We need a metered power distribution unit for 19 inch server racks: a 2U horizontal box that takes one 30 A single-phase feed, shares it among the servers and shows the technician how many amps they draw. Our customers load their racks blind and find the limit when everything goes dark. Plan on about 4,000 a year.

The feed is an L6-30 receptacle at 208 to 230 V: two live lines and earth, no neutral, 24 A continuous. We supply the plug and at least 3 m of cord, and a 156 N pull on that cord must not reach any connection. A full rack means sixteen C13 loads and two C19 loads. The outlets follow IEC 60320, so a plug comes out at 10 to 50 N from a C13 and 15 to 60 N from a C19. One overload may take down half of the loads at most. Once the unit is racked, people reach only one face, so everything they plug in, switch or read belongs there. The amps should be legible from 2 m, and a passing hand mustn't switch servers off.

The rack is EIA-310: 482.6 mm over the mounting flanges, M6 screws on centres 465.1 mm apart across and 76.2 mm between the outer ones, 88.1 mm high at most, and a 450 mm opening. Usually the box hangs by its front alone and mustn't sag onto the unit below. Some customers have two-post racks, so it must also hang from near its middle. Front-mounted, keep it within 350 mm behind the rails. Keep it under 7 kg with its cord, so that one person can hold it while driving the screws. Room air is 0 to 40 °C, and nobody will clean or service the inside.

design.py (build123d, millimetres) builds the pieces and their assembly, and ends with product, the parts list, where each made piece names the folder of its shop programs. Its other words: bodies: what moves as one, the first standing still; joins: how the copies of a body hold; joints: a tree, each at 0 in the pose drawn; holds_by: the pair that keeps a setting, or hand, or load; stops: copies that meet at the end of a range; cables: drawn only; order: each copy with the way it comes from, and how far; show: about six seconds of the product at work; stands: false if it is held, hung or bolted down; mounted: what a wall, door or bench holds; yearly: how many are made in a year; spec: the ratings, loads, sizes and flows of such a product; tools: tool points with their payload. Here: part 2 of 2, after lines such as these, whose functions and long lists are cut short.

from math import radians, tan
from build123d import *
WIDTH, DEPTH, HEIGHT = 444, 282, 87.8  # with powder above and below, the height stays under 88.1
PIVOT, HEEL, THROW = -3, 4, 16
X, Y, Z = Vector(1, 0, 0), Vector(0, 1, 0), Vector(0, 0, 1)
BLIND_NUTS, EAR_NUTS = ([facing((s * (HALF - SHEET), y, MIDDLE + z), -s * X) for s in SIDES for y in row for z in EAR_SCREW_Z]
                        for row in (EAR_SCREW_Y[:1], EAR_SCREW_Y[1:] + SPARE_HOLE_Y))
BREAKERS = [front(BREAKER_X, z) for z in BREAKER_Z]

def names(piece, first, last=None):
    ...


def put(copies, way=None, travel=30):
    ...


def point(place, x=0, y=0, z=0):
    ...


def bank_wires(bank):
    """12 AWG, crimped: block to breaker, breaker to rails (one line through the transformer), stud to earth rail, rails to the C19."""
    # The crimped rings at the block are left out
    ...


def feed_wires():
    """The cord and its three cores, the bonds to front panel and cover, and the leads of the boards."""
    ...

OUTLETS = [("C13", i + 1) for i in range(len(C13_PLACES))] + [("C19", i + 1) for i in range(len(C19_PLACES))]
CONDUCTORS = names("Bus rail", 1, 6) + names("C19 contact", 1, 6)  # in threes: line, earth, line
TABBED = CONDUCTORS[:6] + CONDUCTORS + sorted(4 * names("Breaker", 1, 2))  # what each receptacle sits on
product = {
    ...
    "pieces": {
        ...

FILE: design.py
        "Receptacle": {"bought": "fully insulated quick-connect crimp terminal 6.3 x 0.8, 12-10 AWG, 24 A", "finish": "yellow plastic", "material": "brass C260", "grams": 2},
    },
    "bodies": {"frame": [], "rocker 1": ["Rocker-1"], "rocker 2": ["Rocker-2"]},

    "joins": [
        *[[f"{kind} housing-{i}", "Front panel-1", "snap"] for kind, i in OUTLETS],
        *[[f"{kind} back-{i}", f"{kind} housing-{i}", "snap"] for kind, i in OUTLETS],
        *[[f"Receptacle-{i}", copy, "snap"] for i, copy in enumerate(TABBED, 1)],
        *[[copy, "Front panel-1", "glue"] for copy in names("Window", 1, 2)],
        ["Cover earth stud-1", "Cover-1", "press"],
        *[[copy, "Front panel-1", "press"] for copy in names("Blind standoff", 1, 4) + ["Ground nut-1", "Panel earth stud-1"]],
        *[[copy, "Chassis-1", "press"] for copy in names("Clinch nut", 1, 6) + names("Standoff", 1, 4) + names("Block stud", 1, 2) + ["Earth stud-1"]],
        *[[copy, "Meter board-1", "solder"] for copy in names("Display", 1, 2)],
        *[[copy, "Supply board-1", "solder"] for copy in names("Current transformer", 1, 2)],
        *[[copy, "Chassis-1", "press"] for copy in names("Ear nut", 1, len(EAR_NUTS)) + names("Blind nut", 1, 4)],
        ["Insulating sheet-1", "Chassis-1", "glue"],
        ["Strain relief-1", "Front panel-1", "snap"],
    ],
    "joints": [{"name": f"breaker {i}", "type": "hinge", "on": "frame", "moves": f"rocker {i}", "at": point(place, z=PIVOT), "axis": Z,
                "range": [-THROW, 0], "holds_by": [f"Rocker-{i}", f"Breaker-{i}"]} for i, place in enumerate(BREAKERS, 1)],
    "stops": [{"joint": f"breaker {i}", "at": at, "between": [f"Rocker-{i}", f"Breaker-{i}"]} for i in (1, 2) for at in (-THROW, 0)],
    "cables": feed_wires() + bank_wires(0) + bank_wires(1),
    # Studs and clinch parts go into the bare sheet before it is coated; the wiring is done before the cover goes on
    "order": [
        {"group": "meter", "steps": [put(["Meter board-1"]), *[put([f"Display-{i}", f"Display segments-{i}"], -Y) for i in (1, 2)]]},
        {"group": "supply", "steps": [put(["Supply board-1"]), put(names("Current transformer", 1, 2), Z)]},
        {"group": "cover", "steps": [put(["Cover-1"]), put(["Cover earth stud-1"], Z), *[put([copy], -Z) for copy in ("Toothed washer-5", "Earth lug-7", "Earth nut-4")]]},
        {"group": "chassis", "steps": [
            put(["Chassis-1"]), put(names("Clinch nut", 1, 4), -Z, 10), put(names("Clinch nut", 5, 6), -Y),
            put(names("Ear nut", 1, 12) + names("Blind nut", 1, 2), X), put(names("Ear nut", 13, 24) + names("Blind nut", 3, 4), -X),
            put(names("Standoff", 1, 4) + names("Block stud", 1, 2) + ["Earth stud-1"], -Z),
            put(["Insulating sheet-1"], Z, 100), put(["@supply"], Z, 100), put(names("Board screw", 5, 8), Z, 100),
            put(["Terminal block-1", *names("Terminal", 1, 2)], Z, 100), put(names("Block nut", 1, 2), Z, 100)]},
        put(["Front panel-1"]), put(["Ground nut-1"], Y), put(names("Blind standoff", 1, 4) + ["Panel earth stud-1"], -Y),
        *[put([copy], Y) for copy in ("Toothed washer-4", "Earth lug-6", "Earth nut-3")], put(names("Window", 1, 2), Y),
        put([f"{kind} housing-{i}" for kind, i in OUTLETS], -Y, 40), put(CONDUCTORS, Y, 40), put([f"{kind} back-{i}" for kind, i in OUTLETS], Y),
        *[put([f"Breaker-{i}", f"Rocker-{i}"], Y) for i in (1, 2)], put(names("Guard", 1, 2), -Y), put(names("Breaker screw", 1, 4), -Y),
        put(names("Receptacle", 1, len(TABBED)), Y),
        put(["@meter"], Y), put(names("Board screw", 1, 4), Y), put(["Toothed washer-1"], -Y), put(["Ground screw-1"], -Y),
        put(["@chassis"], Y, 80), put(names("Case screw", 9, 10), -X), put(names("Case screw", 11, 12), X), put(names("Case screw", 13, 15), -Z),
        put(["Plug-1", "Plug blades-1"], Z), put(["Strain relief-1"], -Y),
        *[put([copy], Z, 100) for copy in ("Toothed washer-2", "Earth lug-1", "Earth nut-1", *names("Earth lug", 2, 5), "Toothed washer-3", "Earth nut-2")],
        put(["@cover"], Z), put(names("Case screw", 1, 6), Z), put(names("Case screw", 7, 8), Y),
        put(["Ear-1"], -X), put(names("Ear screw", 1, 4), -X), put(["Ear-2"], X), put(names("Ear screw", 5, 8), X),
    ],
    "show": [{"light": True, "seconds": 1}, {"move": {"breaker 1": -THROW}, "seconds": 1}, {"move": {"breaker 2": -THROW}, "seconds": 1},
             {"move": {"breaker 1": 0}, "seconds": 1}, {"move": {"breaker 2": 0}, "seconds": 1}, {"light": True, "seconds": 1}],
    "stands": False,
    "mounted": names("Ear", 1, 2),
    "spec": {"size": [None, None, HEIGHT], "grams": 5840, "volts": 230, "watts": 5500,
             "mates": [["Ear-1", "rack 19 2U"], ["C13 housing-1", "C13"], ["C19 housing-1", "C19"]],
             "swap": {"pull": [0, -1, 0], "grip": "Ear-1", "tools": True},
             "loads": [{"on": copy, "newtons": newtons, "way": [0, -1, 0]}  # the cord's anchorage, and the tightest plugs
                       for copy, newtons in (("Strain relief-1", 156), ("C13 housing-13", 50), ("C19 housing-2", 60))],
             "amps": {copy: 20 for copy in names("Bus rail", 1, 6)} | {"C19 contact-1": 16},  # earth rails only in a fault
             "live": {copy: 230 for copy in CONDUCTORS[0::3] + CONDUCTORS[2::3] + names("Terminal", 1, 2)}},
}
